Kick-off: tabletop scissor lift for schools

We make laser-cut wooden teaching kits and sell them through school-supply dealers. They ask for a wooden scissor lift that pupils raise by hand with water and syringes, so that a class can see pressure turned into motion. Plan for 5,000 a year.

**Use**
- Payload: 250 g, centred on a platform of at least 110 x 75 mm.
- Lift: at least 90 mm. The platform stays level to the eye all the way.
- The deck should stay where it is left when the pupil lets go, payload included.
- Drive: 55 N rated thrust on the lift and 62 N peak, which either end of travel must also bear. Drive speed 7 mm/s.

**Size**
- Lowered, no more than 150 mm high, to fit the classroom shelf.
- The lift, with everything fixed to it, stays within 360 x 130 mm on the table. Loose items may lie beside it.
- No more than 750 g filled, so that a pupil can carry it in one hand.

**Surroundings and service**
- Indoors, on a desk, with drips whenever it is filled.
- Water connections are slip Luer to ISO 80369-7, so that dealers can supply replacement syringes from stock.
- A teacher must be able to take the wooden frame apart and rebuild it with one screwdriver.

**Our limits**
- Our laser cuts no closed hole narrower than 0.7 of the board's thickness. Anything smaller is drilled in a jig, so keep such holes few and simple.

# The design

**1. The hard moment is the start of the lift**

A scissor lift pushed along its base needs most force when its arms lie flat. With two stages, the deck rises 2 / tan(arm angle) times as fast as the feet slide, and the load on the feet grows by the same factor. At 22° that is 5.0, and at 59° it is 1.2.

The payload (2.5 N) and the deck (about 1.2 N) ask 3.7 x 5.0 = 19 N at 22°, and the arms add about 3 N. With friction and pivot play I estimate 38 N, against 55 N rated. At 15° the factor is 7.5 and the same estimate grows to 38 x 7.5 / 5.0 = 57 N, which is too much. The lower stop therefore holds the arms at 22°.

**2. Two short stages instead of one long one**

A single stage that lifts 90 mm between these angles needs arms of 90 / (sin 59° - sin 22°) = 187 mm. Its feet then stand 76 mm further out and the lift grows to about 385 mm, over the 360 mm limit. Two stages of 105 mm arms lift 102 mm, with the feet sliding from 97.5 to 54 mm from the base pivots.

**3. The syringe lies down**

An upright syringe under the deck would push more directly. But a 60 ml syringe with its plunger fully in and its connector on is about 165 mm long, and the lowered lift may be only 150 mm high. I lay it along the base, clamped by its finger flange, with the nozzle more than 100 mm beyond the wood so that drips fall on the table.

Two equal 60 ml syringes serve as pump and cylinder, so one spare fits both places. The 28.2 mm bore has 625 mm², and 55 N is only 88 kPa on the push-on cones. A 10 ml syringe of about 14.5 mm bore would need some 330 kPa. The 43.5 mm stroke moves 27 ml. Filled to 50 ml with the deck down, the hand syringe ends at 23 ml.

**4. Boards of 10 mm, in layers**

From the middle outward come a 45 mm crossbar, the inner arms, the outer arms, and the brackets or side plates, with 0.5 mm between boards that pass each other. The width over the bushes is 113.6 mm. Boards of 15 mm would make it about 144 mm, over the limit, and add roughly 200 g. Boards of 6 mm would leave only 1.75 mm of wood beside a 2.5 mm pilot drilled in an edge.

**5. A deck drawn to stay level**

The feet have a radius of 16 mm on the base, and the upper heads one of 11 mm under the deck. The fixed pivots lie 13.5 mm from both faces. Both sliding ends thus stand 2.5 mm higher than their fixed pivots: the stack leans 1.5 to 2.7°, but the deck stays parallel to the base. In use the deck only rests on the sliding heads, which saves a close-fitting guide slot; it needs keepers there only for when it is picked up.

**6. Pivots that clamp without binding**

A screw straight through two boards either binds or works loose. Each pivot instead has a PA6 bush. Its 10.8 mm sleeve is clamped to one member, and the other, at most 10.2 mm thick, turns on it with at least 0.6 mm of end play, of which the sleeve's bedding takes 0.1 to 0.2 mm. The screw never turns in use. Ten bushes are alike. The two at the deck are 21.3 mm long, because they also carry a spacer in the outer arms' layer.

**7. Joining plunger to feet**

Two pusher plates clamp the plunger's upright rib and hold its thumb disc in a slot, so they push and pull. Their hook takes a 10 mm beech crossbar screwed between the feet. It is open at the top, so the feet can rock and lift out without prying on the plunger. At 62 N, measured to the middle of each foot arm, the bar sees 31 N x 21.8 mm = 676 N mm, or 7 MPa.

**8. Stops for a hard thumb**

At the top a pupil may push well beyond 62 N. A stop at the base would lie about 23 mm below the plunger's axis: 150 N would bend its 19 x 1.4 mm neck rib to 41 MPa, above what polypropylene bears. So the upper arms' heads meet the spacers. The force then enters through the crossbar, 5.5 mm off the axis, and 150 N gives 10 MPa.

At the bottom the pusher meets the end of the base window on 3 x 20 mm. Suction cannot pull much beyond 62 N there. With the load's 22 N the stop bears 84 N, which gives 1.4 MPa on the wood and about 23 MPa in the neck.

**9. Holding the barrel**

The flange sits between two arch boards. Thrust acts 26.5 mm above the middle of the base: 62 x 26.5 = 1,640 N mm of tipping. Two 30 mm screws hold the outer arch to the base's end, and two more come up into the inner arch. I estimate 60 to 100 N in each, to be tested.

**Making**

- Boards: laser-cut from calibrated plywood, 9.8 to 10.2 mm. The laser cuts the 10.3 mm bush holes. The 2.5 and 3.8 mm holes fall under its 7 mm limit and are drilled in a jig. There are 40 in the boards, all straight; whether that is few enough is to be asked.
- Brackets, side plates and outer arch: hooked slots slide over tabs that carry the load. Their screws on the long sides enter open laser-cut slits and only keep the boards in place.
- Crossbar: sawn from beech dowel, its ends faced, chamfered and drilled. At 45 mm, two 21 mm pilots leave 3 mm between them.
- Bushes: 60,000 a year justify injection moulding, with draft on sleeve, bore and cup.
- Bought: two syringes, a Luer slip stopcock, two Luer connectors, 4 x 2.5 mm soft PVC tube, and 3.5 mm cross-recess screws (22 of 19 mm, 8 of 30 mm).
- The tube is bonded into its connectors and runs loose over the table, through no joint. The stopcock sits on the hand syringe, where it adds nothing to the lift's length.

**Assembly and service**

1. Slide the brackets on the base and screw them fast.
2. Put the syringe through the outer arch, pass the inner arch over the thumb disc, and draw both together on the flange.
3. Close the pusher plates on the plunger. Lower this unit onto the base, slide it over the end tab, and screw it fast from the end and from below. The base stands 4 mm off the table, so the heads underneath clear it by 1.1 mm.
4. Screw the foot arms to the crossbar and lay it in the hook.
5. Add the lower outer arms, the upper outer arms and the top arms, with their bushes.
6. Build the deck with side plates, spacers and deck bushes. Lay it on the arms and drive the last two screws.
7. Fill with the deck down and the stopcock open, expel the air, and push the stopcock and the connectors home.

To change the clamped syringe, lift the feet out of the hook, then undo the arches and the pusher.

**Check against the brief**

- Payload 250 g: met by estimate, 38 N of 55 N. High friction could take it to 48 N. To be tested.
- Platform: met, 128 x 87 mm against 110 x 75 mm.
- Lift: met, 102 mm against 90 mm.
- Level: not shown. The geometry is parallel, but 6 mm of sinking at one end alone would tilt the deck 3.5°. The effect of pivot play must be worked out and tested.
- Holding height: missed if the pupil just lets go, and with the stopcock shut not yet shown. I wanted to avoid a valve, but piston friction alone doesn't hold a loaded deck that stands low. The pupil must shut the stopcock before letting go; left open, it lets that deck sink. Whether this extra step will do must be asked of the buyer. The load's 22 N puts 22 / 625 = 35 kPa on it, against 88 kPa at rated thrust. How long the deck then stays up is to be tested. The stopcock adds cost and two joints that can drip, its key and one more cone. With it shut, a hand that presses on the low deck with 20 N puts 20 x 5.0 = 100 N on the plunger, beyond the 62 N peak: whether the push-on cones and the arch screws bear that is to be tested.
- 62 N at either end: to be tested. The stresses above leave room, but the arch screws are only estimated, and the spacers and pivot screws must still be worked out.
- 7 mm/s: not secured, though I estimate 44 N of 55 N on a loaded start. The tube then carries 4.4 ml/s. In a 1.5 mm bore that is 2.5 m/s and costs about 24 N, and 38 + 24 exceeds 55 N. The 2.5 mm bore brings the drag down to about 24 x (1.5 / 2.5)^4 = 3 N. The syringes' 2 mm nozzles and the stopcock lose some 4.5 kPa more, which is another 3 N. The start asks 38 + 3 + 3 = 44 N, or 48 + 6 = 54 N with high friction. That leaves 1 N, which denser plywood would use up. The base window must end sooner: arms stopped at 25° cut the factor to 4.3 and still lift 210 x (sin 59° - sin 25°) = 91 mm. The loaded start is then to be tested.
- Lowered height: met, 133 mm of 150 mm, or about 144 mm with the arms stopped at 25°. Play may let the deck sink about 6 mm further.
- Footprint: met, 313 x 114 mm at full height, and about 335 mm long with the tube's bend, within 360 x 130 mm.
- Mass: met by estimate, 530 g filled. Denser plywood could bring about 665 g of the 750 g allowed.
- Drips: open. The plywood is bare and must be wiped, and the brackets and outer arch stand on the wet table. The boards need a sealing lacquer, and their swelling is to be tested.
- Luer connections: drawn as 6% slip cones; the suppliers must confirm ISO 80369-7. A replacement in the clamp must also match the drawn barrel and thumb disc (31.5 and 32.5 mm), so the makes that fit must be listed.
- One screwdriver: met. All 30 screws have the same recess. How often their threads in the wood can be reused is to be tested.
- 5,000 a year: suits laser cutting and moulded bushes.

One more trade-off: picked up by its deck, the lift can pull its feet out of the hook. It must be carried by the base. Pupils will grab the deck all the same, and the base could swing down on their fingers, so screwed-on keepers must hold both the feet down on the base and the deck on its sliding heads. Whether the plunger then bears the pull of the base's weight is to be tested.

Safe carrying by the deck is therefore still missed, and the keepers must be drawn before release. Their shape has to be worked out: they must let the feet and the heads slide and rock at every height, clear the arms that swing beside them, and come off for service. The parts and steps above and the model below still lack them. Fingers can also be caught between the closing arms, so a guard must be worked out before release.

design.py (build123d, millimetres) builds the pieces and their assembly, and ends with product, the parts list, where each made piece names the folder of its shop programs. Its other words: bodies: what moves as one, the first standing still; joins: how the copies of a body hold; joints: a tree, each at 0 in the pose drawn; lifts_off: kept on by its weight, or free to be pulled out; flexible: thin and springy; stops: copies that meet at the end of a range; loops: pins that close a linkage; couples: gears, screws, belts and cables; followers: pushed along until they touch; cables: drawn only; order: each copy with the way it comes from, and how far; show: about six seconds of the product at work; along: threaded on before the wire is fixed; beside: lies by the product; tube: a soft hose that may be pinched shut; in_place: wound, tied or threaded where it sits; carries: the load of its use; yearly: how many are made in a year; spec: the ratings, loads, sizes and flows of such a product; turn: leaves its place by turning; drives: what moves each axis; tools: tool points with their payload.

FILE: design.py
"""Two-stage scissor lift of laser-cut plywood, raised by a pair of water-filled syringes."""
import math

from build123d import *


# Boards and fits
PLY = 10
PLY_TOL = 0.2  # calibrated laser plywood, bought and gauged to plus or minus this
PLAY = 0.5  # between wooden faces that pass each other
SLOT_PLAY, SLOT_RISE = 0.2, PLY_TOL + 0.1  # at each end of a tab, and over it
HOOK_H, HOOK_REACH = 4, 4.5  # the lips that close a slot round its tab
CORNER_CUT = 3
PILOT_D = 2.5  # drilled, as the laser cuts no hole under 0.7 of the board's thickness
CLEAR_D = 3.8  # drilled likewise
SLIT_W, SLIT_L = 1.5, 9.5  # pilot slit for a screw that enters an edge and only keeps a board on its tab
NICK_R = 0.5  # the nick in an edge at which a board parts from its sheet

# Screws: ST3.5 pan head with cross recess
SCREW_D, SCREW_POINT, SCREW_TIP_D = 3.5, 2.8, 0.7
HEAD_D, HEAD_H, HEAD_RIM, HEAD_TOP_D = 6.6, 2.9, 1.6, 4.2
RECESS_SPAN, RECESS_W, RECESS_DEPTH = 4, 0.9, 1.8
SCREW_L, LONG_SCREW_L = 19, 30
DEEP_PILOT = LONG_SCREW_L - PLY + 1  # for a long screw

# Bushes
BUSH_FLANGE_D, BUSH_FLANGE_T, BUSH_EDGE_R = 15, 3, 0.8
BUSH_CUP_D, BUSH_CUP_DEPTH = 7.4, 4
BUSH_D, BUSH_BORE, BUSH_LEAD = 10, 3.7, 0.3
BUSH_DRAFT, CUP_DRAFT, BUSH_ROOT_R = 0.5, 2, 0.3
BUSH_FLOAT = 0.6  # end play on the thickest board, of which the sleeve's bedding takes 0.1 to 0.2
BUSH_L = PLY + PLY_TOL + BUSH_FLOAT
DECK_BUSH_L = BUSH_L + PLY + PLAY  # through side plate and spacer
BUSH_HOLE_D = BUSH_D + 0.3

# Scissors
ARM_L, ARM_R, NECK_W = 105, 11, 14
ARM_ANGLE = 47.6
FOOT_R = 16
RELIEF_R, RELIEF_ANGLE = 11.5, 141
PIVOT_RISE = 13.5  # from the base's top and from the deck's underside
DECK_HEAD_R = PIVOT_RISE - PLAY  # of a top arm; the deck lies on it while its pivots are screwed
BAR_D, BAR_L = 10, 45
BAR_LEAD = 0.5

# Layers, from the middle outward
INNER_Y = BAR_L / 2
OUTER_Y = INNER_Y + PLY + PLAY
CHEEK_Y = OUTER_Y + PLY + PLAY  # brackets and side plates; four arms of the thickest board leave 1.2 between them

# Base and brackets
BASE_TOP = HOOK_H + PLY
PIVOT_Z = BASE_TOP + PIVOT_RISE
BASE_END = 157.5
BRACKET_PITCH, BRACKET_TAB = 45, 21
WINDOW_W = 37
WINDOW_FROM, WINDOW_TO = 45, 127  # the drive end stops the pusher with the arms at 22 degrees
BRACKET_NICK_Z, BASE_NICK_X = 7, 80

# Arch
ARCH_R, ARCH_CENTRE_Z, INNER_ARCH_W = 37, 25, 84
ARCH_TAB, ARCH_HOLE_D = 42.5, 33.5
ARCH_FOOT_PITCH, ARCH_CLAMP_PITCH = 65, 59
ARCH_TIE_PITCH = 46  # two screws from below keep the cylinder's thrust from tipping the arches
OUTER_ARCH_NICK_Z, INNER_ARCH_NICK_Z = 26, 32
RAM_Z = 35.5

# Deck and side plates
DECK_PITCH, DECK_TAB = 106, 82
SIDE_CORNER_R, NOTCH_R, NOTCH_LIP_R, SIDE_NICK_Z = 10, 11.5, 3, 12
TOP_SPAN = 54  # from a deck pivot to the head that meets its spacer, with the arms at 59 degrees
SPACER_CHIN = 2  # how far the spacer's stop face reaches below the pivot

# Pusher, about the middle of the thumb disc
PUSHER_BACK, PUSHER_H, PUSHER_CORNER_R = 12.5, 51, 4
PUSHER_REACH = 17  # from the thumb disc to the crossbar
PUSHER_SLOT_W, PUSHER_SLOT_L, PUSHER_SLOT_R = 2.5, 33.5, 2
PUSHER_SCREW_X, PUSHER_SCREW_PITCH, PUSHER_NICK_Z = 7, 41, 19.5
HEEL_R = 1  # tighter than the upper corners, so that the back meets the window's end on a flat
HOOK_W, HOOK_SINK = BAR_D + PLAY, 1  # the crossbar stays clear of the hook's floor, and lifts out freely
SEAT_DEPTH = 0.5  # a round seat in the face that pushes, so that the turning crossbar doesn't roll up it
LIP_REACH, LIP_H, LIP_R = 15, 4, 1.5  # the hook's lip, from the crossbar's axis

# Syringe, 60 ml with an off-centre tip
BARREL_D, BORE_D, BARREL_L, BARREL_CONE, BARREL_END_T = 31.5, 28.2, 117, 3, 1.6
MOUTH_LEAD = 0.5
BEAD_D, BEAD_FROM, BEAD_TO = 27.3, 3, 5  # inside the mouth: it keeps the plunger's head in
FLANGE_L, FLANGE_W, FLANGE_END_R, FLANGE_T = 53, 35, 13, 2
TICK_ZERO, TICK_PITCH, TICKS, TICK_W, TICK_DEPTH = 114, 3.2, 31, 0.4, 0.2
TICK_ML = 2
TICK_START, TICK_SHORT, TICK_LONG = 72, 36, 60  # degrees round the barrel
NOZZLE_OFFSET, NOZZLE_BOSS_D, NOZZLE_BOSS_L, NOZZLE_BORE = 11.3, 6, 3, 2
LUER_TIP_D, LUER_L, LUER_TAPER = 4, 9, 0.06  # ISO 80369-7 slip cone
DISC_D, DISC_T = 32.5, 2
PLUNGER_L, RIB_T, RIB_SPAN, RIB_NECK, NECK_END, WAIST_END = 134, 1.4, 27, 19, 10, 30
PLUNGER_HEAD_D, PLUNGER_HEAD_T = 27.9, 1.6
STUD_D, STUD_L, BUTTON_D, BUTTON_T = 14, 2.5, 20, 2  # holds the piston
PISTON_L, PISTON_LIP, PISTON_WAIST_D = 8.5, 2.4, 26.6
PISTON_SQUEEZE = 0.2  # on the radius

# Luer connector and tube
HUB_D, HUB_L, HUB_GAP, TAIL_D, TAIL_L = 6.5, 10.5, 1.5, 5.8, 6
HUB_RIM_D, HUB_RIM_T, TAIL_END_D = 7.5, 1, 5.2
HUB_GRIP = 0.06  # on the diameter, when pushed home
TUBE_D = 4
TUBE_BORE, TUBE_SOCKET = 2.5, 5  # a bore of 1.5 would cost 24 N at full speed
TUBE_LEADS = 10, 22  # from each connector to the corner of the first bend
TUBE_ROUNDING = 0.48  # the share of the shorter leg that each bend takes
TUBE_CORNERS = [(314, -14, 17), (311, -34, 8), (292, -50, 3.5), (262, -56, 2.05), (180, -86, 2.05), (79, -69, 2.05),
                (-12, -88, 2.05), (-22, -113, 2.05)]

# Stopcock, on the hand syringe's nozzle
STOPCOCK_L = 22  # without its male cone
KEY_D, KEY_AT, KEY_DROP, KEY_RISE = 8, 14, 3, 6
LEVER_L, LEVER_W, LEVER_T = 16, 7, 2.5

# The hand syringe lies on the rim of its flange and on its closed end
HAND_X, HAND_Y, HAND_ROLL = 179, -137, 25
HAND_FILL = 50
HAND_Z = (FLANGE_L / 2 - FLANGE_END_R) * math.sin(math.radians(HAND_ROLL)) + FLANGE_END_R
HAND_TILT = math.degrees(math.asin((HAND_Z - BARREL_D / 2) / (BARREL_L - FLANGE_T)))


def polar(length, angle):
    return Vector(length * math.cos(math.radians(angle)), length * math.sin(math.radians(angle)))


# Pivots in the plane of a frame, as (x, z). Feet and heads slide equally far above their
# fixed pivots, so the stack leans a little and the deck stays level.
SPAN, STAGE = polar(ARM_L, ARM_ANGLE).X, polar(ARM_L, ARM_ANGLE).Y
LEAN = math.degrees(math.asin((FOOT_R - PIVOT_RISE) / SPAN))
ALONG, UP = polar(SPAN, LEAN), polar(STAGE, LEAN + 90)
BASE_PIVOT = Vector(0, PIVOT_Z)
FOOT = BASE_PIVOT + ALONG
FIXED_KNEE, DRIVE_KNEE = BASE_PIVOT + UP, FOOT + UP
LOWER_CROSS = (BASE_PIVOT + DRIVE_KNEE) / 2
UPPER_CROSS = LOWER_CROSS + UP
DECK_PIVOT, SLIDER = FIXED_KNEE + UP, DRIVE_KNEE + UP
DECK_Z = DECK_PIVOT.Y + PIVOT_RISE
DISC_X = FOOT.X + PUSHER_REACH
BAR_DROP = RAM_Z - BASE_TOP - FOOT_R
RAISE = FOOT.X - math.sqrt(TOP_SPAN**2 - ALONG.Y**2)
LOWER = WINDOW_TO - DISC_X - PUSHER_BACK
DRIVE_PISTON = DISC_X - DISC_T / 2 + PLUNGER_L - BASE_END + FLANGE_T  # from the mouth
HAND_PISTON = TICK_ZERO - HAND_FILL / TICK_ML * TICK_PITCH - PISTON_L + LOWER  # from the mouth
INNER_ARCH_X = BASE_END - FLANGE_T - PLY / 2
NOZZLE_TIP = BARREL_L + NOZZLE_BOSS_L + LUER_L
HUB_START = BARREL_L + NOZZLE_BOSS_L + HUB_GAP
MIN_Y = (Align.CENTER, Align.MIN)
MIN_Z = (Align.CENTER, Align.CENTER, Align.MIN)


def tangent(centre, radius, point, hand):
    """Where a line from the point touches the circle; hand 1 lies anticlockwise of the point."""
    way = Vector(point) - Vector(centre)
    return Vector(centre) + polar(radius, math.degrees(math.atan2(way.Y, way.X) + hand * math.acos(radius / way.length)))


def corners(sketch, *points):
    return [sketch.vertices().sort_by_distance(Vector(p))[0] for p in points]


def hooked_slot(tab):
    """The room for a tab that stands on the origin, open between two bevelled lips toward -y."""
    half, mouth = tab / 2 + SLOT_PLAY, tab / 2 - HOOK_REACH
    right = [(mouth + CORNER_CUT, -HOOK_H), (mouth, CORNER_CUT - HOOK_H), (mouth, 0), (half, 0), (half, PLY + SLOT_RISE)]
    with BuildSketch(mode=Mode.PRIVATE) as slot:
        Polygon(*right, *[(-x, y) for x, y in reversed(right)], align=None)
    return slot.sketch


def make_base():
    slot_x = BRACKET_PITCH / 2
    with BuildPart() as base:
        with BuildSketch():
            with Locations((-ARM_R, 0)):
                Rectangle(BASE_END + ARM_R, 2 * CHEEK_Y, align=(Align.MIN, Align.CENTER))
            with Locations((slot_x, 0)):
                Rectangle(BRACKET_TAB, 2 * (CHEEK_Y + PLY))
            with Locations((BASE_END + PLY / 2, 0)):
                Rectangle(PLY, ARCH_TAB)
            with Locations(((WINDOW_FROM + WINDOW_TO) / 2, 0)):
                Rectangle(WINDOW_TO - WINDOW_FROM, WINDOW_W, mode=Mode.SUBTRACT)
            with Locations((slot_x, 0)), GridLocations(BRACKET_PITCH, 2 * CHEEK_Y, 2, 2):
                Rectangle(SLIT_W, 2 * SLIT_L, mode=Mode.SUBTRACT)
            with Locations((INNER_ARCH_X, 0)), GridLocations(0, ARCH_TIE_PITCH, 1, 2):
                Circle(CLEAR_D / 2, mode=Mode.SUBTRACT)
            with Locations((BASE_NICK_X, -CHEEK_Y), (BASE_NICK_X, CHEEK_Y), (BASE_END + PLY, 0)):
                Circle(NICK_R, mode=Mode.SUBTRACT)
        extrude(amount=PLY)
        # Drilled pilots for the two screws that take the cylinder's thrust
        with Locations(Plane.YZ.offset(BASE_END)), Locations((0, PLY / 2)), GridLocations(ARCH_FOOT_PITCH, 0, 2, 1):
            Hole(PILOT_D / 2, DEEP_PILOT)
    return base.part


def make_bracket():
    toe = (BRACKET_PITCH + ARM_R, BASE_TOP)
    shoulder = tangent(BASE_PIVOT, ARM_R, toe, 1)
    slot = hooked_slot(BRACKET_TAB)
    with BuildPart() as bracket:
        with BuildSketch() as face:
            with BuildLine():
                Polyline((-ARM_R, PIVOT_Z), (-ARM_R, 0), (toe[0], 0), toe, shoulder)
                RadiusArc(shoulder, (-ARM_R, PIVOT_Z), -ARM_R)
            make_face()
            chamfer(corners(face, (-ARM_R, 0), (toe[0], 0)), CORNER_CUT)
            with Locations((BRACKET_PITCH / 2, HOOK_H)):
                add(slot, mode=Mode.SUBTRACT)
            with Locations((0, HOOK_H + PLY / 2), (BRACKET_PITCH, HOOK_H + PLY / 2)):
                Circle(CLEAR_D / 2, mode=Mode.SUBTRACT)
            with Locations(BASE_PIVOT):
                Circle(BUSH_HOLE_D / 2, mode=Mode.SUBTRACT)
            with Locations((toe[0], BRACKET_NICK_Z)):
                Circle(NICK_R, mode=Mode.SUBTRACT)
        extrude(amount=PLY)
    return bracket.part


def arch_crown(width, screw_hole, nick_z):
    """What both arch boards have above the base: crown, barrel hole and two screw holes."""
    flank = tangent((0, ARCH_CENTRE_Z), ARCH_R, (width / 2, BASE_TOP), 1)
    nick_y = width / 2 + (flank.X - width / 2) * (nick_z - BASE_TOP) / (flank.Y - BASE_TOP)
    with BuildSketch(mode=Mode.PRIVATE) as crown:
        with BuildLine():
            Polyline((-flank.X, flank.Y), (-width / 2, BASE_TOP), (width / 2, BASE_TOP), flank)
            ThreePointArc(flank, (0, ARCH_CENTRE_Z + ARCH_R), (-flank.X, flank.Y))
        make_face()
        with Locations((0, RAM_Z)):
            Circle(ARCH_HOLE_D / 2, mode=Mode.SUBTRACT)
            with GridLocations(ARCH_CLAMP_PITCH, 0, 2, 1):
                Circle(screw_hole / 2, mode=Mode.SUBTRACT)
        with Locations((-nick_y, nick_z), (nick_y, nick_z)):
            Circle(NICK_R, mode=Mode.SUBTRACT)
    return crown.sketch


def make_outer_arch():
    crown, slot = arch_crown(2 * CHEEK_Y, CLEAR_D, OUTER_ARCH_NICK_Z), hooked_slot(ARCH_TAB)
    with BuildPart() as arch:
        with BuildSketch() as face:
            Rectangle(2 * CHEEK_Y, BASE_TOP, align=MIN_Y)
            chamfer(corners(face, (-CHEEK_Y, 0), (CHEEK_Y, 0)), CORNER_CUT)
            add(crown)
            with Locations((0, HOOK_H)):
                add(slot, mode=Mode.SUBTRACT)
            with Locations((0, HOOK_H + PLY / 2)), GridLocations(ARCH_FOOT_PITCH, 0, 2, 1):
                Circle(CLEAR_D / 2, mode=Mode.SUBTRACT)
        extrude(amount=PLY)
    return arch.part


def make_inner_arch():
    crown = arch_crown(INNER_ARCH_W, PILOT_D, INNER_ARCH_NICK_Z)
    with BuildPart() as arch:
        extrude(crown, amount=PLY, dir=(0, 0, 1))
        # Drilled pilots for the two screws from below
        with Locations(Plane.XZ.offset(-BASE_TOP)), Locations((0, PLY / 2)), GridLocations(ARCH_TIE_PITCH, 0, 2, 1):
            Hole(PILOT_D / 2, DEEP_PILOT)
    return arch.part


def make_outer_arm():
    """From the round head at the origin to the knee."""
    with BuildPart() as arm:
        with BuildSketch():
            Circle(ARM_R)
            Rectangle(ARM_L / 2, NECK_W, align=(Align.MIN, Align.CENTER))
            with Locations((3 * ARM_L / 4, 0)):
                SlotCenterToCenter(ARM_L / 2, 2 * ARM_R)
            Circle(PILOT_D / 2, mode=Mode.SUBTRACT)
            with Locations((ARM_L / 2, 0), (ARM_L, 0)):
                Circle(BUSH_HOLE_D / 2, mode=Mode.SUBTRACT)
            with Locations((ARM_L + ARM_R, 0)):
                Circle(NICK_R, mode=Mode.SUBTRACT)
        extrude(amount=PLY)
    return arm.part


def make_foot_arm():
    """From the knee at the origin to the foot, whose wide quarter slides on the base."""
    foot = Vector(ARM_L, 0)
    relief = foot + polar(ARM_R + RELIEF_R, RELIEF_ANGLE)
    instep = foot + polar(ARM_R, RELIEF_ANGLE)
    shin = Vector(relief.X - math.sqrt(RELIEF_R**2 - (relief.Y - ARM_R) ** 2), ARM_R)
    heel = Vector(ARM_L - math.sqrt(FOOT_R**2 - ARM_R**2), -ARM_R)
    with BuildPart() as arm:
        with BuildSketch():
            with BuildLine():
                ThreePointArc((0, ARM_R), (-ARM_R, 0), (0, -ARM_R))
                Line((0, -ARM_R), heel)
                RadiusArc(heel, (ARM_L + FOOT_R, 0), -FOOT_R)
                Line((ARM_L + FOOT_R, 0), (ARM_L + ARM_R, 0))
                RadiusArc((ARM_L + ARM_R, 0), instep, -ARM_R)
                RadiusArc(instep, shin, RELIEF_R)
                Line(shin, (0, ARM_R))
            make_face()
            with Locations((0, 0), (ARM_L / 2, 0)):
                Circle(PILOT_D / 2, mode=Mode.SUBTRACT)
            with Locations(foot):
                Circle(CLEAR_D / 2, mode=Mode.SUBTRACT)
            with Locations((-ARM_R, 0)):
                Circle(NICK_R, mode=Mode.SUBTRACT)
        extrude(amount=PLY)
    return arm.part


def make_top_arm():
    """From the deck pivot at the origin to the knee."""
    with BuildPart() as arm:
        with BuildSketch():
            Circle(DECK_HEAD_R)
            with Locations((ARM_L / 2, 0)):
                SlotCenterToCenter(ARM_L, 2 * ARM_R)
                with GridLocations(ARM_L / 2, 0, 3, 1):
                    Circle(PILOT_D / 2, mode=Mode.SUBTRACT)
            with Locations((ARM_L + ARM_R, 0)):
                Circle(NICK_R, mode=Mode.SUBTRACT)
        extrude(amount=PLY)
    return arm.part


def make_spacer():
    # Fills the outer arms' layer at a deck pivot. It sits on the deck bush with its back against the deck, and its nose
    # stops the upper arm's head at full height, so that the thrust stays in line with the plunger
    reach = TOP_SPAN - ARM_R
    chin = (reach, -SPACER_CHIN)
    throat = tangent((0, 0), ARM_R, chin, -1)
    with BuildPart() as spacer:
        with BuildSketch():
            with BuildLine():
                Polyline(throat, chin, (reach, PIVOT_RISE), (-ARM_R, PIVOT_RISE), (-ARM_R, 0))
                RadiusArc((-ARM_R, 0), throat, -ARM_R)
            make_face()
            Circle(reach, mode=Mode.INTERSECT)
            Circle(BUSH_HOLE_D / 2, mode=Mode.SUBTRACT)
        extrude(amount=PLY)
    return spacer.part


def make_deck():
    end, side = DECK_PITCH / 2 + ARM_R, CHEEK_Y + PLY
    with BuildPart() as deck:
        with BuildSketch():
            Rectangle(2 * end, 2 * CHEEK_Y)
            Rectangle(DECK_TAB, 2 * side)
            with GridLocations(DECK_PITCH, 2 * CHEEK_Y, 2, 2):
                Rectangle(SLIT_W, 2 * SLIT_L, mode=Mode.SUBTRACT)
            with Locations((-end, 0), (end, 0), (0, -side), (0, side)):
                Circle(NICK_R, mode=Mode.SUBTRACT)
        extrude(amount=PLY)
    return deck.part


def make_side_plate():
    """About the deck pivot. The notch clears the upper crossing's bush when the lift is down."""
    middle, end, top = DECK_PITCH / 2, DECK_PITCH + ARM_R, PIVOT_RISE + PLY + SLOT_RISE + HOOK_H
    slot = hooked_slot(DECK_TAB)
    with BuildPart() as plate:
        with BuildSketch() as face:
            with Locations((middle, -ARM_R)):
                Rectangle(end + ARM_R, top + ARM_R, align=MIN_Y)
                Circle(NOTCH_R, mode=Mode.SUBTRACT)
            fillet(corners(face, (-ARM_R, -ARM_R), (end, -ARM_R)), SIDE_CORNER_R)
            fillet(corners(face, (middle - NOTCH_R, -ARM_R), (middle + NOTCH_R, -ARM_R)), NOTCH_LIP_R)
            chamfer(corners(face, (-ARM_R, top), (end, top)), CORNER_CUT)
            with Locations((middle, top - HOOK_H)):
                add(slot, rotation=180, mode=Mode.SUBTRACT)
            with Locations((middle, PIVOT_RISE + PLY / 2)), GridLocations(DECK_PITCH, 0, 2, 1):
                Circle(CLEAR_D / 2, mode=Mode.SUBTRACT)
            Circle(BUSH_HOLE_D / 2, mode=Mode.SUBTRACT)
            with Locations((-ARM_R, SIDE_NICK_Z), (end, SIDE_NICK_Z)):
                Circle(NICK_R, mode=Mode.SUBTRACT)
        extrude(amount=PLY)
    return plate.part


def pusher_plate(screw_hole):
    """A T-slot takes the plunger's thumb disc and level rib. The hook is open at the top, and its underside is
    bevelled to pass over the window's end at full height."""
    high, half_slot = PUSHER_H / 2, PUSHER_SLOT_W / 2
    hook = -PUSHER_REACH - SEAT_DEPTH
    front, cheek, lip = hook + HOOK_W / 2, hook - HOOK_W / 2, -PUSHER_REACH - LIP_REACH
    lip_top, bend = LIP_H - BAR_DROP, -BAR_DROP - HOOK_SINK
    with BuildPart() as plate:
        with BuildSketch() as face:
            with BuildLine():
                Polyline((cheek, bend), (cheek, lip_top), (lip, lip_top), (lip, LIP_REACH - high), (-PUSHER_REACH, -high),
                         (PUSHER_BACK, -high), (PUSHER_BACK, high), (front, high), (front, bend))
                ThreePointArc((front, bend), (hook, bend - HOOK_W / 2), (cheek, bend))
            make_face()
            fillet(corners(face, (PUSHER_BACK, -high)), HEEL_R)
            fillet(corners(face, (PUSHER_BACK, high), (front, high)), PUSHER_CORNER_R)
            fillet(corners(face, (lip, lip_top), (cheek, lip_top)), LIP_R)
            with Locations((-PUSHER_REACH, -BAR_DROP)):
                Circle(HOOK_W / 2, mode=Mode.SUBTRACT)
            Rectangle(PUSHER_SLOT_W, PUSHER_SLOT_L, mode=Mode.SUBTRACT)
            Rectangle(PUSHER_BACK, PUSHER_SLOT_W, align=(Align.MIN, Align.CENTER), mode=Mode.SUBTRACT)
            fillet(corners(face, *[(x, y) for x in (half_slot, PUSHER_BACK) for y in (-half_slot, half_slot)]), PUSHER_SLOT_R)
            with Locations((PUSHER_SCREW_X, 0)), GridLocations(0, PUSHER_SCREW_PITCH, 1, 2):
                Circle(screw_hole / 2, mode=Mode.SUBTRACT)
            with Locations((PUSHER_BACK, PUSHER_NICK_Z)):
                Circle(NICK_R, mode=Mode.SUBTRACT)
        extrude(amount=PLY)
    return plate.part


def make_near_pusher():
    return pusher_plate(PILOT_D)


def make_far_pusher():
    return pusher_plate(CLEAR_D)  # screwed from this side


def make_crossbar():
    with BuildPart() as bar:
        Cylinder(BAR_D / 2, BAR_L)
        chamfer(bar.edges().filter_by(GeomType.CIRCLE), BAR_LEAD)
        with Locations(*bar.faces().filter_by(Axis.Z)):
            Hole(PILOT_D / 2, DEEP_PILOT)
    return bar.part


def flanged_bush(length):
    """The flange stands on z = 0; the sleeve below it is clamped to the inner member."""
    slope, cup_slope = math.tan(math.radians(BUSH_DRAFT)), math.tan(math.radians(CUP_DRAFT))
    seat = BUSH_FLANGE_T - BUSH_CUP_DEPTH
    rim = (BUSH_FLANGE_D / 2 - BUSH_FLANGE_T * cup_slope, BUSH_FLANGE_T)
    mouth, tip = (BUSH_CUP_D / 2, BUSH_FLANGE_T), (BUSH_D / 2 - length * slope, -length)
    root, cup_floor = (BUSH_D / 2, 0), (BUSH_CUP_D / 2 - BUSH_CUP_DEPTH * cup_slope, seat)
    with BuildPart() as bush:
        with BuildSketch(Plane.XZ) as section:
            Polygon((BUSH_BORE / 2 + (length + seat) * slope, -length), tip, root, (BUSH_FLANGE_D / 2, 0), rim, mouth,
                    cup_floor, (BUSH_BORE / 2, seat), align=None)
            fillet(corners(section, rim, mouth), BUSH_EDGE_R)
            fillet(corners(section, root, cup_floor), BUSH_ROOT_R)
            chamfer(corners(section, tip), BUSH_LEAD)
        revolve(axis=Axis.Z)
    return bush.part


def make_pivot_bush():
    return flanged_bush(BUSH_L)


def make_deck_bush():
    return flanged_bush(DECK_BUSH_L)


def tapping_screw(length):
    with BuildPart() as screw:
        with BuildSketch(Plane.XZ):
            with BuildLine():
                Polyline((HEAD_TOP_D / 2, HEAD_H), (0, HEAD_H), (0, -length), (SCREW_TIP_D / 2, -length),
                         (SCREW_D / 2, SCREW_POINT - length), (SCREW_D / 2, 0), (HEAD_D / 2, 0), (HEAD_D / 2, HEAD_RIM))
                TangentArc((HEAD_D / 2, HEAD_RIM), (HEAD_TOP_D / 2, HEAD_H), tangent=(0, 1))
            make_face()
        revolve(axis=Axis.Z)
        for plane in (Plane.XZ, Plane.YZ):
            with BuildSketch(plane):
                Polygon((-RECESS_W / 2, HEAD_H - RECESS_DEPTH), (RECESS_W / 2, HEAD_H - RECESS_DEPTH),
                        (RECESS_SPAN / 2, HEAD_H), (-RECESS_SPAN / 2, HEAD_H), align=None)
            extrude(amount=RECESS_W / 2, both=True, mode=Mode.SUBTRACT)
    return screw.part


def make_screw():
    return tapping_screw(SCREW_L)


def make_long_screw():
    return tapping_screw(LONG_SCREW_L)


def luer_radius(from_tip):
    return (LUER_TIP_D + LUER_TAPER * from_tip) / 2


def make_barrel():
    """The mouth lies on z = 0, the scale toward +y and the nozzle toward -y."""
    bore, floor, wing = BORE_D / 2, BARREL_L - BARREL_END_T, FLANGE_L / 2 - FLANGE_END_R
    flank = math.degrees(math.acos((FLANGE_W / 2 - FLANGE_END_R) / wing))
    hip, ear = polar(FLANGE_W / 2, flank), Vector(wing, 0) + polar(FLANGE_END_R, flank)
    with BuildPart() as barrel:
        with BuildSketch():
            with BuildLine():
                ThreePointArc(hip, (0, FLANGE_W / 2), (-hip.X, hip.Y))
                Line(hip, ear)
                Line((-hip.X, hip.Y), (-ear.X, ear.Y))
                RadiusArc(ear, (FLANGE_L / 2, 0), FLANGE_END_R)
                RadiusArc((-FLANGE_L / 2, 0), (-ear.X, ear.Y), FLANGE_END_R)
                mirror(about=Plane.XZ)
            make_face()
        extrude(amount=FLANGE_T)
        with BuildSketch(Plane.XZ) as outside:
            Polygon((0, 0), (BARREL_D / 2, 0), (BARREL_D / 2, BARREL_L), (0, BARREL_L + BARREL_CONE), align=None)
            fillet(corners(outside, (BARREL_D / 2, BARREL_L)), BARREL_END_T)
        revolve(axis=Axis.Z)
        with Locations((0, -NOZZLE_OFFSET, BARREL_L)):
            Cylinder(NOZZLE_BOSS_D / 2, NOZZLE_BOSS_L, align=MIN_Z)
        with Locations((0, -NOZZLE_OFFSET, NOZZLE_TIP - LUER_L)):
            Cone(luer_radius(LUER_L), luer_radius(0), LUER_L, align=MIN_Z)
        with BuildSketch(Plane.XZ):
            with BuildLine():
                Polyline((bore, BEAD_TO), (bore, floor), (0, floor + BARREL_CONE), (0, 0), (bore + MOUTH_LEAD, 0), (bore, MOUTH_LEAD), (bore, BEAD_FROM))
                ThreePointArc((bore, BEAD_FROM), (BEAD_D / 2, (BEAD_FROM + BEAD_TO) / 2), (bore, BEAD_TO))
            make_face()
        revolve(axis=Axis.Z, mode=Mode.SUBTRACT)
        with Locations((0, -NOZZLE_OFFSET, floor)):
            Cylinder(NOZZLE_BORE / 2, NOZZLE_TIP - floor, align=MIN_Z, mode=Mode.SUBTRACT)
        for arc, every in ((TICK_SHORT, 1), (TICK_LONG, 5)):
            with BuildSketch(Plane.XZ.rotated((0, 0, TICK_START))):
                with Locations(*[(BARREL_D / 2, TICK_ZERO - k * TICK_PITCH) for k in range(0, TICKS, every)]):
                    Rectangle(2 * TICK_DEPTH, TICK_W)
            revolve(axis=Axis.Z, revolution_arc=arc, mode=Mode.SUBTRACT)
    return barrel.part


def make_plunger():
    """The thumb disc's outer face lies on z = 0."""
    neck, span, head = RIB_NECK / 2, RIB_SPAN / 2, PLUNGER_L - PLUNGER_HEAD_T
    with BuildPart() as plunger:
        Cylinder(DISC_D / 2, DISC_T, align=MIN_Z)
        fillet(plunger.edges().filter_by(GeomType.CIRCLE), DISC_T / 4)
        for plane in (Plane.XZ, Plane.YZ):
            with BuildSketch(plane):
                with BuildLine():
                    Polyline((0, DISC_T), (neck, DISC_T), (neck, NECK_END))
                    Spline((neck, NECK_END), (span, WAIST_END), tangents=((0, 1), (0, 1)))
                    Polyline((span, WAIST_END), (span, head), (0, head))
                    mirror(about=Plane.YZ)
                make_face()
            extrude(amount=RIB_T / 2, both=True)
        with Locations((0, 0, head)):
            Cylinder(PLUNGER_HEAD_D / 2, PLUNGER_HEAD_T, align=MIN_Z)
        with Locations((0, 0, PLUNGER_L)):
            Cylinder(STUD_D / 2, STUD_L, align=MIN_Z)
        with Locations((0, 0, PLUNGER_L + STUD_L)):
            Cylinder(BUTTON_D / 2, BUTTON_T, align=MIN_Z)
    return plunger.part


def make_piston():
    lip, waist, socket = BORE_D / 2 + PISTON_SQUEEZE, PISTON_WAIST_D / 2, STUD_L + BUTTON_T
    with BuildPart() as piston:
        with BuildSketch(Plane.XZ):
            with BuildLine():
                Polyline((waist, PISTON_L), (0, PISTON_L + BARREL_CONE), (0, socket), (BUTTON_D / 2, socket),
                         (BUTTON_D / 2, STUD_L), (STUD_D / 2, STUD_L), (STUD_D / 2, 0), (waist, 0))
                for start in (0, PISTON_L - PISTON_LIP):
                    ThreePointArc((waist, start), (lip, start + PISTON_LIP / 2), (waist, start + PISTON_LIP))
                Line((waist, PISTON_LIP), (waist, PISTON_L - PISTON_LIP))
            make_face()
        revolve(axis=Axis.Z)
    return piston.part


def make_connector():
    """Female Luer slip (ISO 80369-7) with its mouth on z = 0, and a socket for the tube."""
    grip, end = LUER_L - HUB_GAP, HUB_L + TAIL_L
    with BuildPart() as connector:
        with BuildSketch(Plane.XZ) as section:
            Polygon((luer_radius(grip) - HUB_GRIP / 2, 0), (HUB_RIM_D / 2, 0), (HUB_RIM_D / 2, HUB_RIM_T),
                    (HUB_D / 2, HUB_RIM_T), (HUB_D / 2, HUB_L), (TAIL_D / 2, HUB_L), (TAIL_END_D / 2, end),
                    (TUBE_D / 2, end), (TUBE_D / 2, end - TUBE_SOCKET), (TUBE_BORE / 2, end - TUBE_SOCKET),
                    (TUBE_BORE / 2, LUER_L), (luer_radius(-HUB_GAP) - HUB_GRIP / 2, LUER_L), align=None)
            chamfer(corners(section, (HUB_D / 2, HUB_L)), (HUB_D - TAIL_D) / 4)
        revolve(axis=Axis.Z)
    return connector.part


def make_stopcock():
    """Female Luer slip with its mouth on z = 0, and a male one at the far end. Drawn open, in one with its key and lever."""
    with BuildPart() as stopcock:
        Cylinder(HUB_D / 2, STOPCOCK_L, align=MIN_Z)
        Cylinder(HUB_RIM_D / 2, HUB_RIM_T, align=MIN_Z)
        with Locations((0, 0, STOPCOCK_L)):
            Cone(luer_radius(LUER_L), luer_radius(0), LUER_L, align=MIN_Z)
        with BuildSketch(Plane.ZX.offset(-KEY_DROP)):
            with Locations((KEY_AT, 0)):
                Circle(KEY_D / 2)
        extrude(amount=KEY_DROP + KEY_RISE)
        with BuildSketch(Plane.ZX.offset(KEY_RISE)):
            with Locations((KEY_AT + LEVER_L / 2, 0)):
                SlotCenterToCenter(LEVER_L, LEVER_W)
        extrude(amount=LEVER_T)
        Cone(luer_radius(LUER_L - HUB_GAP) - HUB_GRIP / 2, luer_radius(-HUB_GAP) - HUB_GRIP / 2, LUER_L, align=MIN_Z,
             mode=Mode.SUBTRACT)
        Cylinder(TUBE_BORE / 2, STOPCOCK_L + LUER_L, align=MIN_Z, mode=Mode.SUBTRACT)
    return stopcock.part


# Places. Side -1 is the near frame and 1 the far one.
SIDES = (-1, 1)
ORIGIN = Vector(0, 0)


def board(side, inner_face, at=ORIGIN, angle=0):
    """A board that stands along the lift, its inner face so far from the middle."""
    return Pos(at.X, side * (inner_face + PLY / 2) + PLY / 2, at.Y) * Rot(90, 0, 0) * Rot(0, 0, angle)


def outward(side, y, at):
    """A screw or bush that goes in from that side."""
    return Pos(at.X, side * y, at.Y) * Rot(-90 * side, 0, 0)


def endwise(x, y=0, z=0):
    """Local z along the lift, local y upward."""
    return Location(Plane((x, y, z), x_dir=(0, 1, 0), z_dir=(1, 0, 0)))


DRIVE = endwise(BASE_END - FLANGE_T, 0, RAM_Z)
DRIVE_PLUNGER = endwise(DISC_X - DISC_T / 2, 0, RAM_Z)
HAND = Pos(HAND_X, HAND_Y, HAND_Z) * Rot(0, -HAND_TILT, 0) * Rot(HAND_ROLL, 0, 0) * Rot(0, 0, 180) * endwise(0)
HAND_PLUNGER = HAND * Pos(0, 0, HAND_PISTON - PLUNGER_L)
HAND_LINE = HAND * Pos(0, 0, STOPCOCK_L + HUB_GAP)  # for what follows the stopcock
UNDER_NOZZLE = Pos(0, -NOZZLE_OFFSET, 0)
ON_NOZZLE = UNDER_NOZZLE * Pos(0, 0, HUB_START)
TUBE_START = ON_NOZZLE * Pos(0, 0, HUB_L + TAIL_L - TUBE_SOCKET)


def tube_path():
    """From the floor of one connector's socket, over the table, to that of the other."""
    drive, hand = Plane(DRIVE * TUBE_START), Plane(HAND_LINE * TUBE_START)
    first, last = (end.origin + end.z_dir * (TUBE_SOCKET + lead) for end, lead in zip((drive, hand), TUBE_LEADS))
    points = [drive.origin, first, *map(Vector, TUBE_CORNERS), last, hand.origin]
    with BuildLine(mode=Mode.PRIVATE) as path:
        here = points[0]
        for before, corner, after in zip(points, points[1:], points[2:]):
            reach = TUBE_ROUNDING * min((corner - before).length, (after - corner).length)
            way_in, way_out = (corner - before).normalized(), (after - corner).normalized()
            Line(here, corner - way_in * reach)
            here = corner + way_out * reach
            TangentArc(corner - way_in * reach, here, tangent=way_in)
        Line(here, points[-1])
    return path.wire()


def make_tube():
    path = tube_path()
    with BuildPart() as tube:
        with BuildSketch(Plane(DRIVE * TUBE_START)):
            Circle(TUBE_D / 2)
            Circle(TUBE_BORE / 2, mode=Mode.SUBTRACT)
        sweep(path=path)
    return tube.part


# Each pivot: its place, and the face to which its bush is clamped
PIVOTS = [(BASE_PIVOT, OUTER_Y + PLY), *[(at, INNER_Y + PLY) for at in (LOWER_CROSS, FIXED_KNEE, DRIVE_KNEE, UPPER_CROSS)]]
BUSHES = [outward(side, face + BUSH_L, at) for at, face in PIVOTS for side in SIDES]
DECK_BUSHES = [outward(side, INNER_Y + PLY + DECK_BUSH_L, DECK_PIVOT) for side in SIDES]
IN_CUP = Pos(0, 0, BUSH_FLANGE_T - BUSH_CUP_DEPTH)

if __name__ == "__main__":
    bracket, side_plate, spacer = make_bracket(), make_side_plate(), make_spacer()
    outer_arm, foot_arm, top_arm = make_outer_arm(), make_foot_arm(), make_top_arm()
    bush, deck_bush, screw, long_screw = make_pivot_bush(), make_deck_bush(), make_screw(), make_long_screw()
    barrel, plunger, piston, connector = make_barrel(), make_plunger(), make_piston(), make_connector()
    base_mid, deck_mid, disc = HOOK_H + PLY / 2, DECK_Z + PLY / 2, Vector(DISC_X, RAM_Z)
    assembly = Compound(children=[
        Pos(0, 0, HOOK_H) * make_base(),  # Base-1
        *[board(s, CHEEK_Y) * bracket for s in SIDES],  # Bracket
        endwise(BASE_END) * make_outer_arch(),  # Outer arch-1
        endwise(INNER_ARCH_X - PLY / 2) * make_inner_arch(),  # Inner arch-1
        *[board(s, OUTER_Y, BASE_PIVOT, LEAN + ARM_ANGLE) * outer_arm for s in SIDES],  # Outer arm
        *[board(s, OUTER_Y, SLIDER, LEAN + ARM_ANGLE + 180) * outer_arm for s in SIDES],  # Outer arm
        *[board(s, INNER_Y, FIXED_KNEE, LEAN - ARM_ANGLE) * foot_arm for s in SIDES],  # Foot arm
        *[board(s, INNER_Y, DECK_PIVOT, LEAN - ARM_ANGLE) * top_arm for s in SIDES],  # Top arm
        *[board(s, CHEEK_Y - PLY, DECK_PIVOT) * spacer for s in SIDES],  # Spacer
        outward(1, 0, FOOT) * make_crossbar(),  # Crossbar-1
        board(-1, RIB_T / 2, disc) * make_near_pusher(),  # Near pusher-1
        board(1, RIB_T / 2, disc) * make_far_pusher(),  # Far pusher-1
        Pos(DECK_PIVOT.X + DECK_PITCH / 2, 0, DECK_Z) * make_deck(),  # Deck-1
        *[board(s, CHEEK_Y, DECK_PIVOT) * side_plate for s in SIDES],  # Side plate
        *[place * bush for place in BUSHES],  # Pivot bush
        *[place * deck_bush for place in DECK_BUSHES],  # Deck bush
        *[place * IN_CUP * screw for place in BUSHES],  # Screw
        *[outward(s, CHEEK_Y + PLY, Vector(x, base_mid)) * screw for s in SIDES for x in (0, BRACKET_PITCH)],  # Screw
        *[outward(s, CHEEK_Y + PLY, Vector(DECK_PIVOT.X + x, deck_mid)) * screw for s in SIDES for x in (0, DECK_PITCH)],  # Screw
        *[endwise(BASE_END + PLY, s * ARCH_CLAMP_PITCH / 2, RAM_Z) * screw for s in SIDES],  # Screw
        *[outward(1, RIB_T / 2 + PLY, disc + Vector(PUSHER_SCREW_X, s * PUSHER_SCREW_PITCH / 2)) * screw for s in SIDES],  # Screw
        *[place * IN_CUP * long_screw for place in DECK_BUSHES],  # Long screw
        *[outward(s, INNER_Y + PLY, FOOT) * long_screw for s in SIDES],  # Long screw
        *[endwise(BASE_END + PLY, s * ARCH_FOOT_PITCH / 2, base_mid) * long_screw for s in SIDES],  # Long screw
        *[Pos(INNER_ARCH_X, s * ARCH_TIE_PITCH / 2, HOOK_H) * Rot(180, 0, 0) * long_screw for s in SIDES],  # Long screw
        *[place * barrel for place in (DRIVE, HAND)],  # Barrel
        *[place * plunger for place in (DRIVE_PLUNGER, HAND_PLUNGER)],  # Plunger
        *[place * Pos(0, 0, PLUNGER_L) * piston for place in (DRIVE_PLUNGER, HAND_PLUNGER)],  # Piston
        *[place * ON_NOZZLE * connector for place in (DRIVE, HAND_LINE)],  # Connector
        HAND * ON_NOZZLE * make_stopcock(),  # Stopcock-1
        Pos(0, 0, 0) * make_tube(),  # Tube-1
    ])


def xyz(at, y=0):
    return [at.X, y, at.Y]


def along(place, z):
    return list((place * Pos(0, 0, z)).position)


def heading(place, sign=1):
    return list(Plane(place).z_dir * sign)


def copies(piece, *numbers):
    return [f"{piece}-{n}" for n in numbers]


def pivot(n):
    """The bush and screw of the nth pivot."""
    return [f"Pivot bush-{n}", f"Screw-{n}"]


def turned(lift, leans, steepens):
    """A joint's angle after that stroke: so many times the change in the stack's lean and in the arms' angle."""
    span = math.hypot(ALONG.X - lift, ALONG.Y)
    return leans * (math.degrees(math.asin(ALONG.Y / span)) - LEAN) + steepens * (math.degrees(math.acos(span / ARM_L)) - ARM_ANGLE)


def hinge(name, on, moves, at, y, leans, steepens):
    return {"name": name, "type": "hinge", "on": on, "moves": moves, "at": xyz(at, y), "axis": NEAR,
            "range": sorted(turned(lift, leans, steepens) for lift in (-LOWER, RAISE))}


def pin(first, second, at, y):
    return {"between": [first, second], "at": xyz(at, y), "axis": [0, 1, 0]}


def put(names, way, travel):
    return {"put": names, "from": way, "travel": travel}


def put_pivots(*numbers):
    """Bushes, then screws; odd numbers from the near side and even ones from the far side."""
    return [put([pivot(n)[part] for n in numbers if n % 2 == odd], way, 35) for odd, way in ((1, NEAR), (0, FAR)) for part in (0, 1)]


NEAR, FAR, ABOVE, BELOW, FIXED_END, DRIVE_END = [0, -1, 0], [0, 1, 0], [0, 0, 1], [0, 0, -1], [-1, 0, 0], [1, 0, 0]
ARM_Y, PLATE_Y = OUTER_Y + PLY / 2, CHEEK_Y + PLY / 2
SYRINGE = "60 ml syringe with off-centre Luer slip tip, as hydraulic cylinder"
TUBE = tube_path()
THRUST, PEAK_THRUST = 55, 62  # newtons at the ram: 0.9 and 1 bar
DECK_TIPS = 90  # by hand, at every height; with the lift raised it goes on to 146, where it meets the top arms
WATER, AMBER = "#2346b4 plastic", "#cfc274 plastic"
BOARDS = ["Base", "Bracket", "Outer arch", "Inner arch", "Outer arm", "Foot arm", "Top arm", "Spacer", "Near pusher", "Far pusher", "Deck", "Side plate"]

product = {
    "name": "Syringe hydraulic scissor lift",
    "yearly": 5000,
    "pieces": {
        **{name: {"folder": name.lower().replace(" ", "_"), "material": "plywood", "finish": "plywood"} for name in BOARDS},
        "Crossbar": {"folder": "crossbar", "material": "beech", "finish": "beech"},
        "Pivot bush": {"folder": "pivot_bush", "material": "PA6", "finish": AMBER},
        "Deck bush": {"folder": "deck_bush", "material": "PA6", "finish": AMBER},
        "Screw": {"bought": f"TAPPING {SCREW_D}x{SCREW_L}", "finish": "zinc steel"},
        "Long screw": {"bought": f"TAPPING {SCREW_D}x{LONG_SCREW_L}", "finish": "zinc steel"},
        "Barrel": {"bought": SYRINGE, "material": "PP", "finish": "clear", "grams": 18},
        "Plunger": {"bought": SYRINGE, "material": "PP", "finish": "#ecebe6 plastic", "grams": 12},
        "Piston": {"bought": SYRINGE, "material": "rubber", "finish": "black rubber", "grams": 5},
        "Connector": {"bought": f"female Luer slip connector for {TUBE_D} mm tube", "material": "PVC", "finish": "clear", "grams": 0.4},
        "Stopcock": {"bought": f"one-way Luer slip stopcock, {TUBE_BORE} mm bore", "material": "PA6", "finish": AMBER, "grams": 1.5},
        "Tube": {"bought": f"soft PVC tube {TUBE_D} x {TUBE_BORE}", "material": "PVC", "finish": "clear", "flexible": True, "tube": TUBE_D, "grams": 4.5},
    },
    "bodies": {
        "frame": ["Base-1"],
        "ram": ["Plunger-1", "Piston-1", "Near pusher-1", "Far pusher-1", *copies("Screw", 21, 22)],
        "hand plunger": ["Plunger-2", "Piston-2"],
        "foot arms": [*copies("Foot arm", 1, 2), "Crossbar-1", *copies("Long screw", 3, 4), *pivot(3), *pivot(4), *pivot(5), *pivot(6)],
        "near lower arm": ["Outer arm-1", *pivot(1)],
        "far lower arm": ["Outer arm-2", *pivot(2)],
        "near upper arm": ["Outer arm-3"],
        "far upper arm": ["Outer arm-4"],
        "near top arm": ["Top arm-1", *pivot(7), *pivot(9), "Deck bush-1", "Long screw-1"],
        "far top arm": ["Top arm-2", *pivot(8), *pivot(10), "Deck bush-2", "Long screw-2"],
        "deck": ["Deck-1", *copies("Side plate", 1, 2), *copies("Spacer", 1, 2), *copies("Screw", 15, 16, 17, 18)],
    },
    "joins": [["Connector-1", "Barrel-1", "press"], ["Stopcock-1", "Barrel-2", "press"], ["Connector-2", "Stopcock-1", "press"], ["Tube-1", "Connector-1", "glue"], ["Tube-1", "Connector-2", "glue"]],
    "joints": [
        {"name": "lift", "type": "slide", "on": "frame", "moves": "ram", "at": along(DRIVE_PLUNGER, PLUNGER_L), "axis": FIXED_END, "range": [-LOWER, RAISE]},
        {"name": "hand plunger", "type": "slide", "on": "frame", "moves": "hand plunger", "at": along(HAND, HAND_PISTON), "axis": heading(HAND), "range": [-LOWER, RAISE]},
        hinge("near base pivot", "frame", "near lower arm", BASE_PIVOT, -CHEEK_Y - PLY / 2, 1, 1),
        hinge("far base pivot", "frame", "far lower arm", BASE_PIVOT, CHEEK_Y + PLY / 2, 1, 1),
        # The feet slide and rock on the base, where their load keeps them
        {"name": "feet", "type": "turn-slide", "on": "frame", "moves": "foot arms", "at": xyz(FOOT), "axis": FIXED_END, "about": NEAR, "lifts_off": True,
         "range": {"slide": [-LOWER, RAISE], "turn": sorted(turned(lift, 1, -1) for lift in (-LOWER, RAISE))}},
        hinge("near fixed knee", "foot arms", "near upper arm", FIXED_KNEE, -ARM_Y, 0, 2),
        hinge("far fixed knee", "foot arms", "far upper arm", FIXED_KNEE, ARM_Y, 0, 2),
        hinge("near drive knee", "near lower arm", "near top arm", DRIVE_KNEE, -ARM_Y, 0, -2),
        hinge("far drive knee", "far lower arm", "far top arm", DRIVE_KNEE, ARM_Y, 0, -2),
        {**hinge("deck pivot", "near top arm", "deck", DECK_PIVOT, -PLATE_Y, -1, 1), "range": [turned(-LOWER, -1, 1), DECK_TIPS]},
    ],
    "loops": [
        {**pin("ram", "foot arms", FOOT, 0), "type": "slot", "along": ABOVE},  # the open hook only pushes and pulls
        pin("near lower arm", "foot arms", LOWER_CROSS, -ARM_Y),
        pin("far lower arm", "foot arms", LOWER_CROSS, ARM_Y),
        pin("near upper arm", "near top arm", UPPER_CROSS, -ARM_Y),
        pin("far upper arm", "far top arm", UPPER_CROSS, ARM_Y),
        pin("far top arm", "deck", DECK_PIVOT, PLATE_Y),
    ],
    "followers": [{"joint": "deck pivot", "between": ["Deck-1", "Outer arm-3"], "toward": -1}],
    "couples": [{"follows": "hand plunger", "drive": "lift", "ratio": 1, "cable": True}],
    "stops": [{"joint": "lift", "at": -LOWER, "between": ["Near pusher-1", "Base-1"]},
              {"joint": "lift", "at": RAISE, "between": ["Outer arm-3", "Spacer-1"]}],
    # The drive is the clamped syringe, as a cylinder under the thumb's pressure. With its payload the lift asks 38 N of it
    # at the bottom and 9 N at the top, with friction and the pivots' play. There is no brake: the stopcock,
    # once shut, holds the height. Left open, it lets a loaded deck that stands low sink unless the thumb stays on.
    # At this speed the drag of tube, nozzles and stopcock adds 6 N, so a loaded start asks 44 N
    "drives": [{"joint": "lift", "by": ["Barrel-1", "Plunger-1"], "rated": THRUST, "peak": PEAK_THRUST, "speed": 7}],
    "tools": [{"on": "Deck-1", "at": [DECK_PIVOT.X + DECK_PITCH / 2, 0, DECK_Z + PLY], "payload_kg": 0.25}],
    "carries": [{"on": ["Deck-1"], "newtons": 2.5}],
    # There are no electrics. The supply is the thumb on the hand plunger, which gives the ram's force and 10 to 20 N more
    # for the two pistons' friction. One stroke moves 27 ml and lifts the deck 102 mm.
    "cables": [
        {"d": NOZZLE_BORE - PLAY, "finish": WATER, "through": [
            ["ram", along(DRIVE * UNDER_NOZZLE, DRIVE_PISTON + PISTON_L), heading(DRIVE)],
            *[["frame", list(TUBE @ (k / 100)), list(TUBE % (k / 100))] for k in range(101)],
            ["hand plunger", along(HAND * UNDER_NOZZLE, HAND_PISTON + PISTON_L), heading(HAND, -1)]]},
        *[{"d": BORE_D - PLAY, "finish": WATER, "through": [
            [body, along(place, piston_at + PISTON_L), heading(place)],
            ["frame", along(place, BARREL_L - BARREL_END_T), heading(place)]]}
          for body, place, piston_at in (("ram", DRIVE, DRIVE_PISTON), ("hand plunger", HAND, HAND_PISTON))],
    ],
    "beside": ["Barrel-2", "Plunger-2", "Piston-2", "Stopcock-1", "Connector-2"],
    "order": [
        {"put": ["Base-1"]},
        put(["Bracket-1"], NEAR, 15), put(copies("Screw", 11, 12), NEAR, 25),
        put(["Bracket-2"], FAR, 15), put(copies("Screw", 13, 14), FAR, 25),
        {"group": "cylinder", "steps": [
            {"put": ["Outer arch-1"]},
            put(["Barrel-1", "Plunger-1", "Piston-1"], FIXED_END, 135),
            put(["Inner arch-1"], FIXED_END, 75), put(copies("Screw", 19, 20), DRIVE_END, 25),
            put(["Near pusher-1"], NEAR, 25), put(["Far pusher-1"], FAR, 25), put(copies("Screw", 21, 22), FAR, 25)]},
        {"put": ["@cylinder"], "path": [[PLY + 2, 0, 0], [0, 0, 50]]},
        put(copies("Long screw", 5, 6), DRIVE_END, 25), put(copies("Long screw", 7, 8), BELOW, 35),
        {"group": "feet", "steps": [
            {"put": ["Crossbar-1"]},
            put(["Foot arm-1"], NEAR, 15), put(["Long screw-3"], NEAR, 35),
            put(["Foot arm-2"], FAR, 15), put(["Long screw-4"], FAR, 35)]},
        {"put": ["@feet"], "path": [[-SEAT_DEPTH, 0, 0], [0, 0, 50]]},
        put(copies("Outer arm", 1, 2), ABOVE, 40), *put_pivots(1, 2, 3, 4),
        put(["Outer arm-3"], NEAR, 25), put(["Outer arm-4"], FAR, 25), *put_pivots(5, 6),
        put(copies("Top arm", 1, 2), ABOVE, 110), *put_pivots(7, 8, 9, 10),
        {"group": "platform", "steps": [
            {"put": ["Deck-1"]},
            put(["Side plate-1"], NEAR, 15), put(copies("Screw", 15, 16), NEAR, 25),
            put(["Side plate-2"], FAR, 15), put(copies("Screw", 17, 18), FAR, 25),
            put(copies("Spacer", 1, 2), BELOW, 30), put(["Deck bush-1"], NEAR, 25), put(["Deck bush-2"], FAR, 25)]},
        put(["@platform"], ABOVE, 45), put(["Long screw-1"], NEAR, 35), put(["Long screw-2"], FAR, 35),
        put(["Barrel-2", "Plunger-2", "Piston-2"], ABOVE, 40),
        put(["Connector-1"], heading(DRIVE), 15), put(["Stopcock-1"], heading(HAND), 15), put(["Connector-2"], heading(HAND), 15),
        {"put": ["Tube-1"], "in_place": "threaded"},
    ],
    "show": [{"move": {"lift": to}, "seconds": seconds} for to, seconds in ((-LOWER, 1.9), (RAISE, 2.9), (0, 1.2))],
    "spec": {"grams": 530,
             "flows": [{"of": "water", "bar": 1, "in": along(HAND, BARREL_L - 10), "out": along(DRIVE, BARREL_L - 5), "bore": NOZZLE_BORE}],
             "loads": [{"joint": "lift", "newtons": PEAK_THRUST}],  # against either stop
             # The arms swing 38 degrees, and the payload asks 480 N mm of them at the bottom
             "work": [{"drive": "hand plunger", "by": "hand", "out": "near base pivot", "travel": 38, "newtons": 480},
                      {"drive": "lift", "by": "fluid", "out": "near base pivot", "travel": 38, "newtons": 480, "rated": THRUST}]},
}
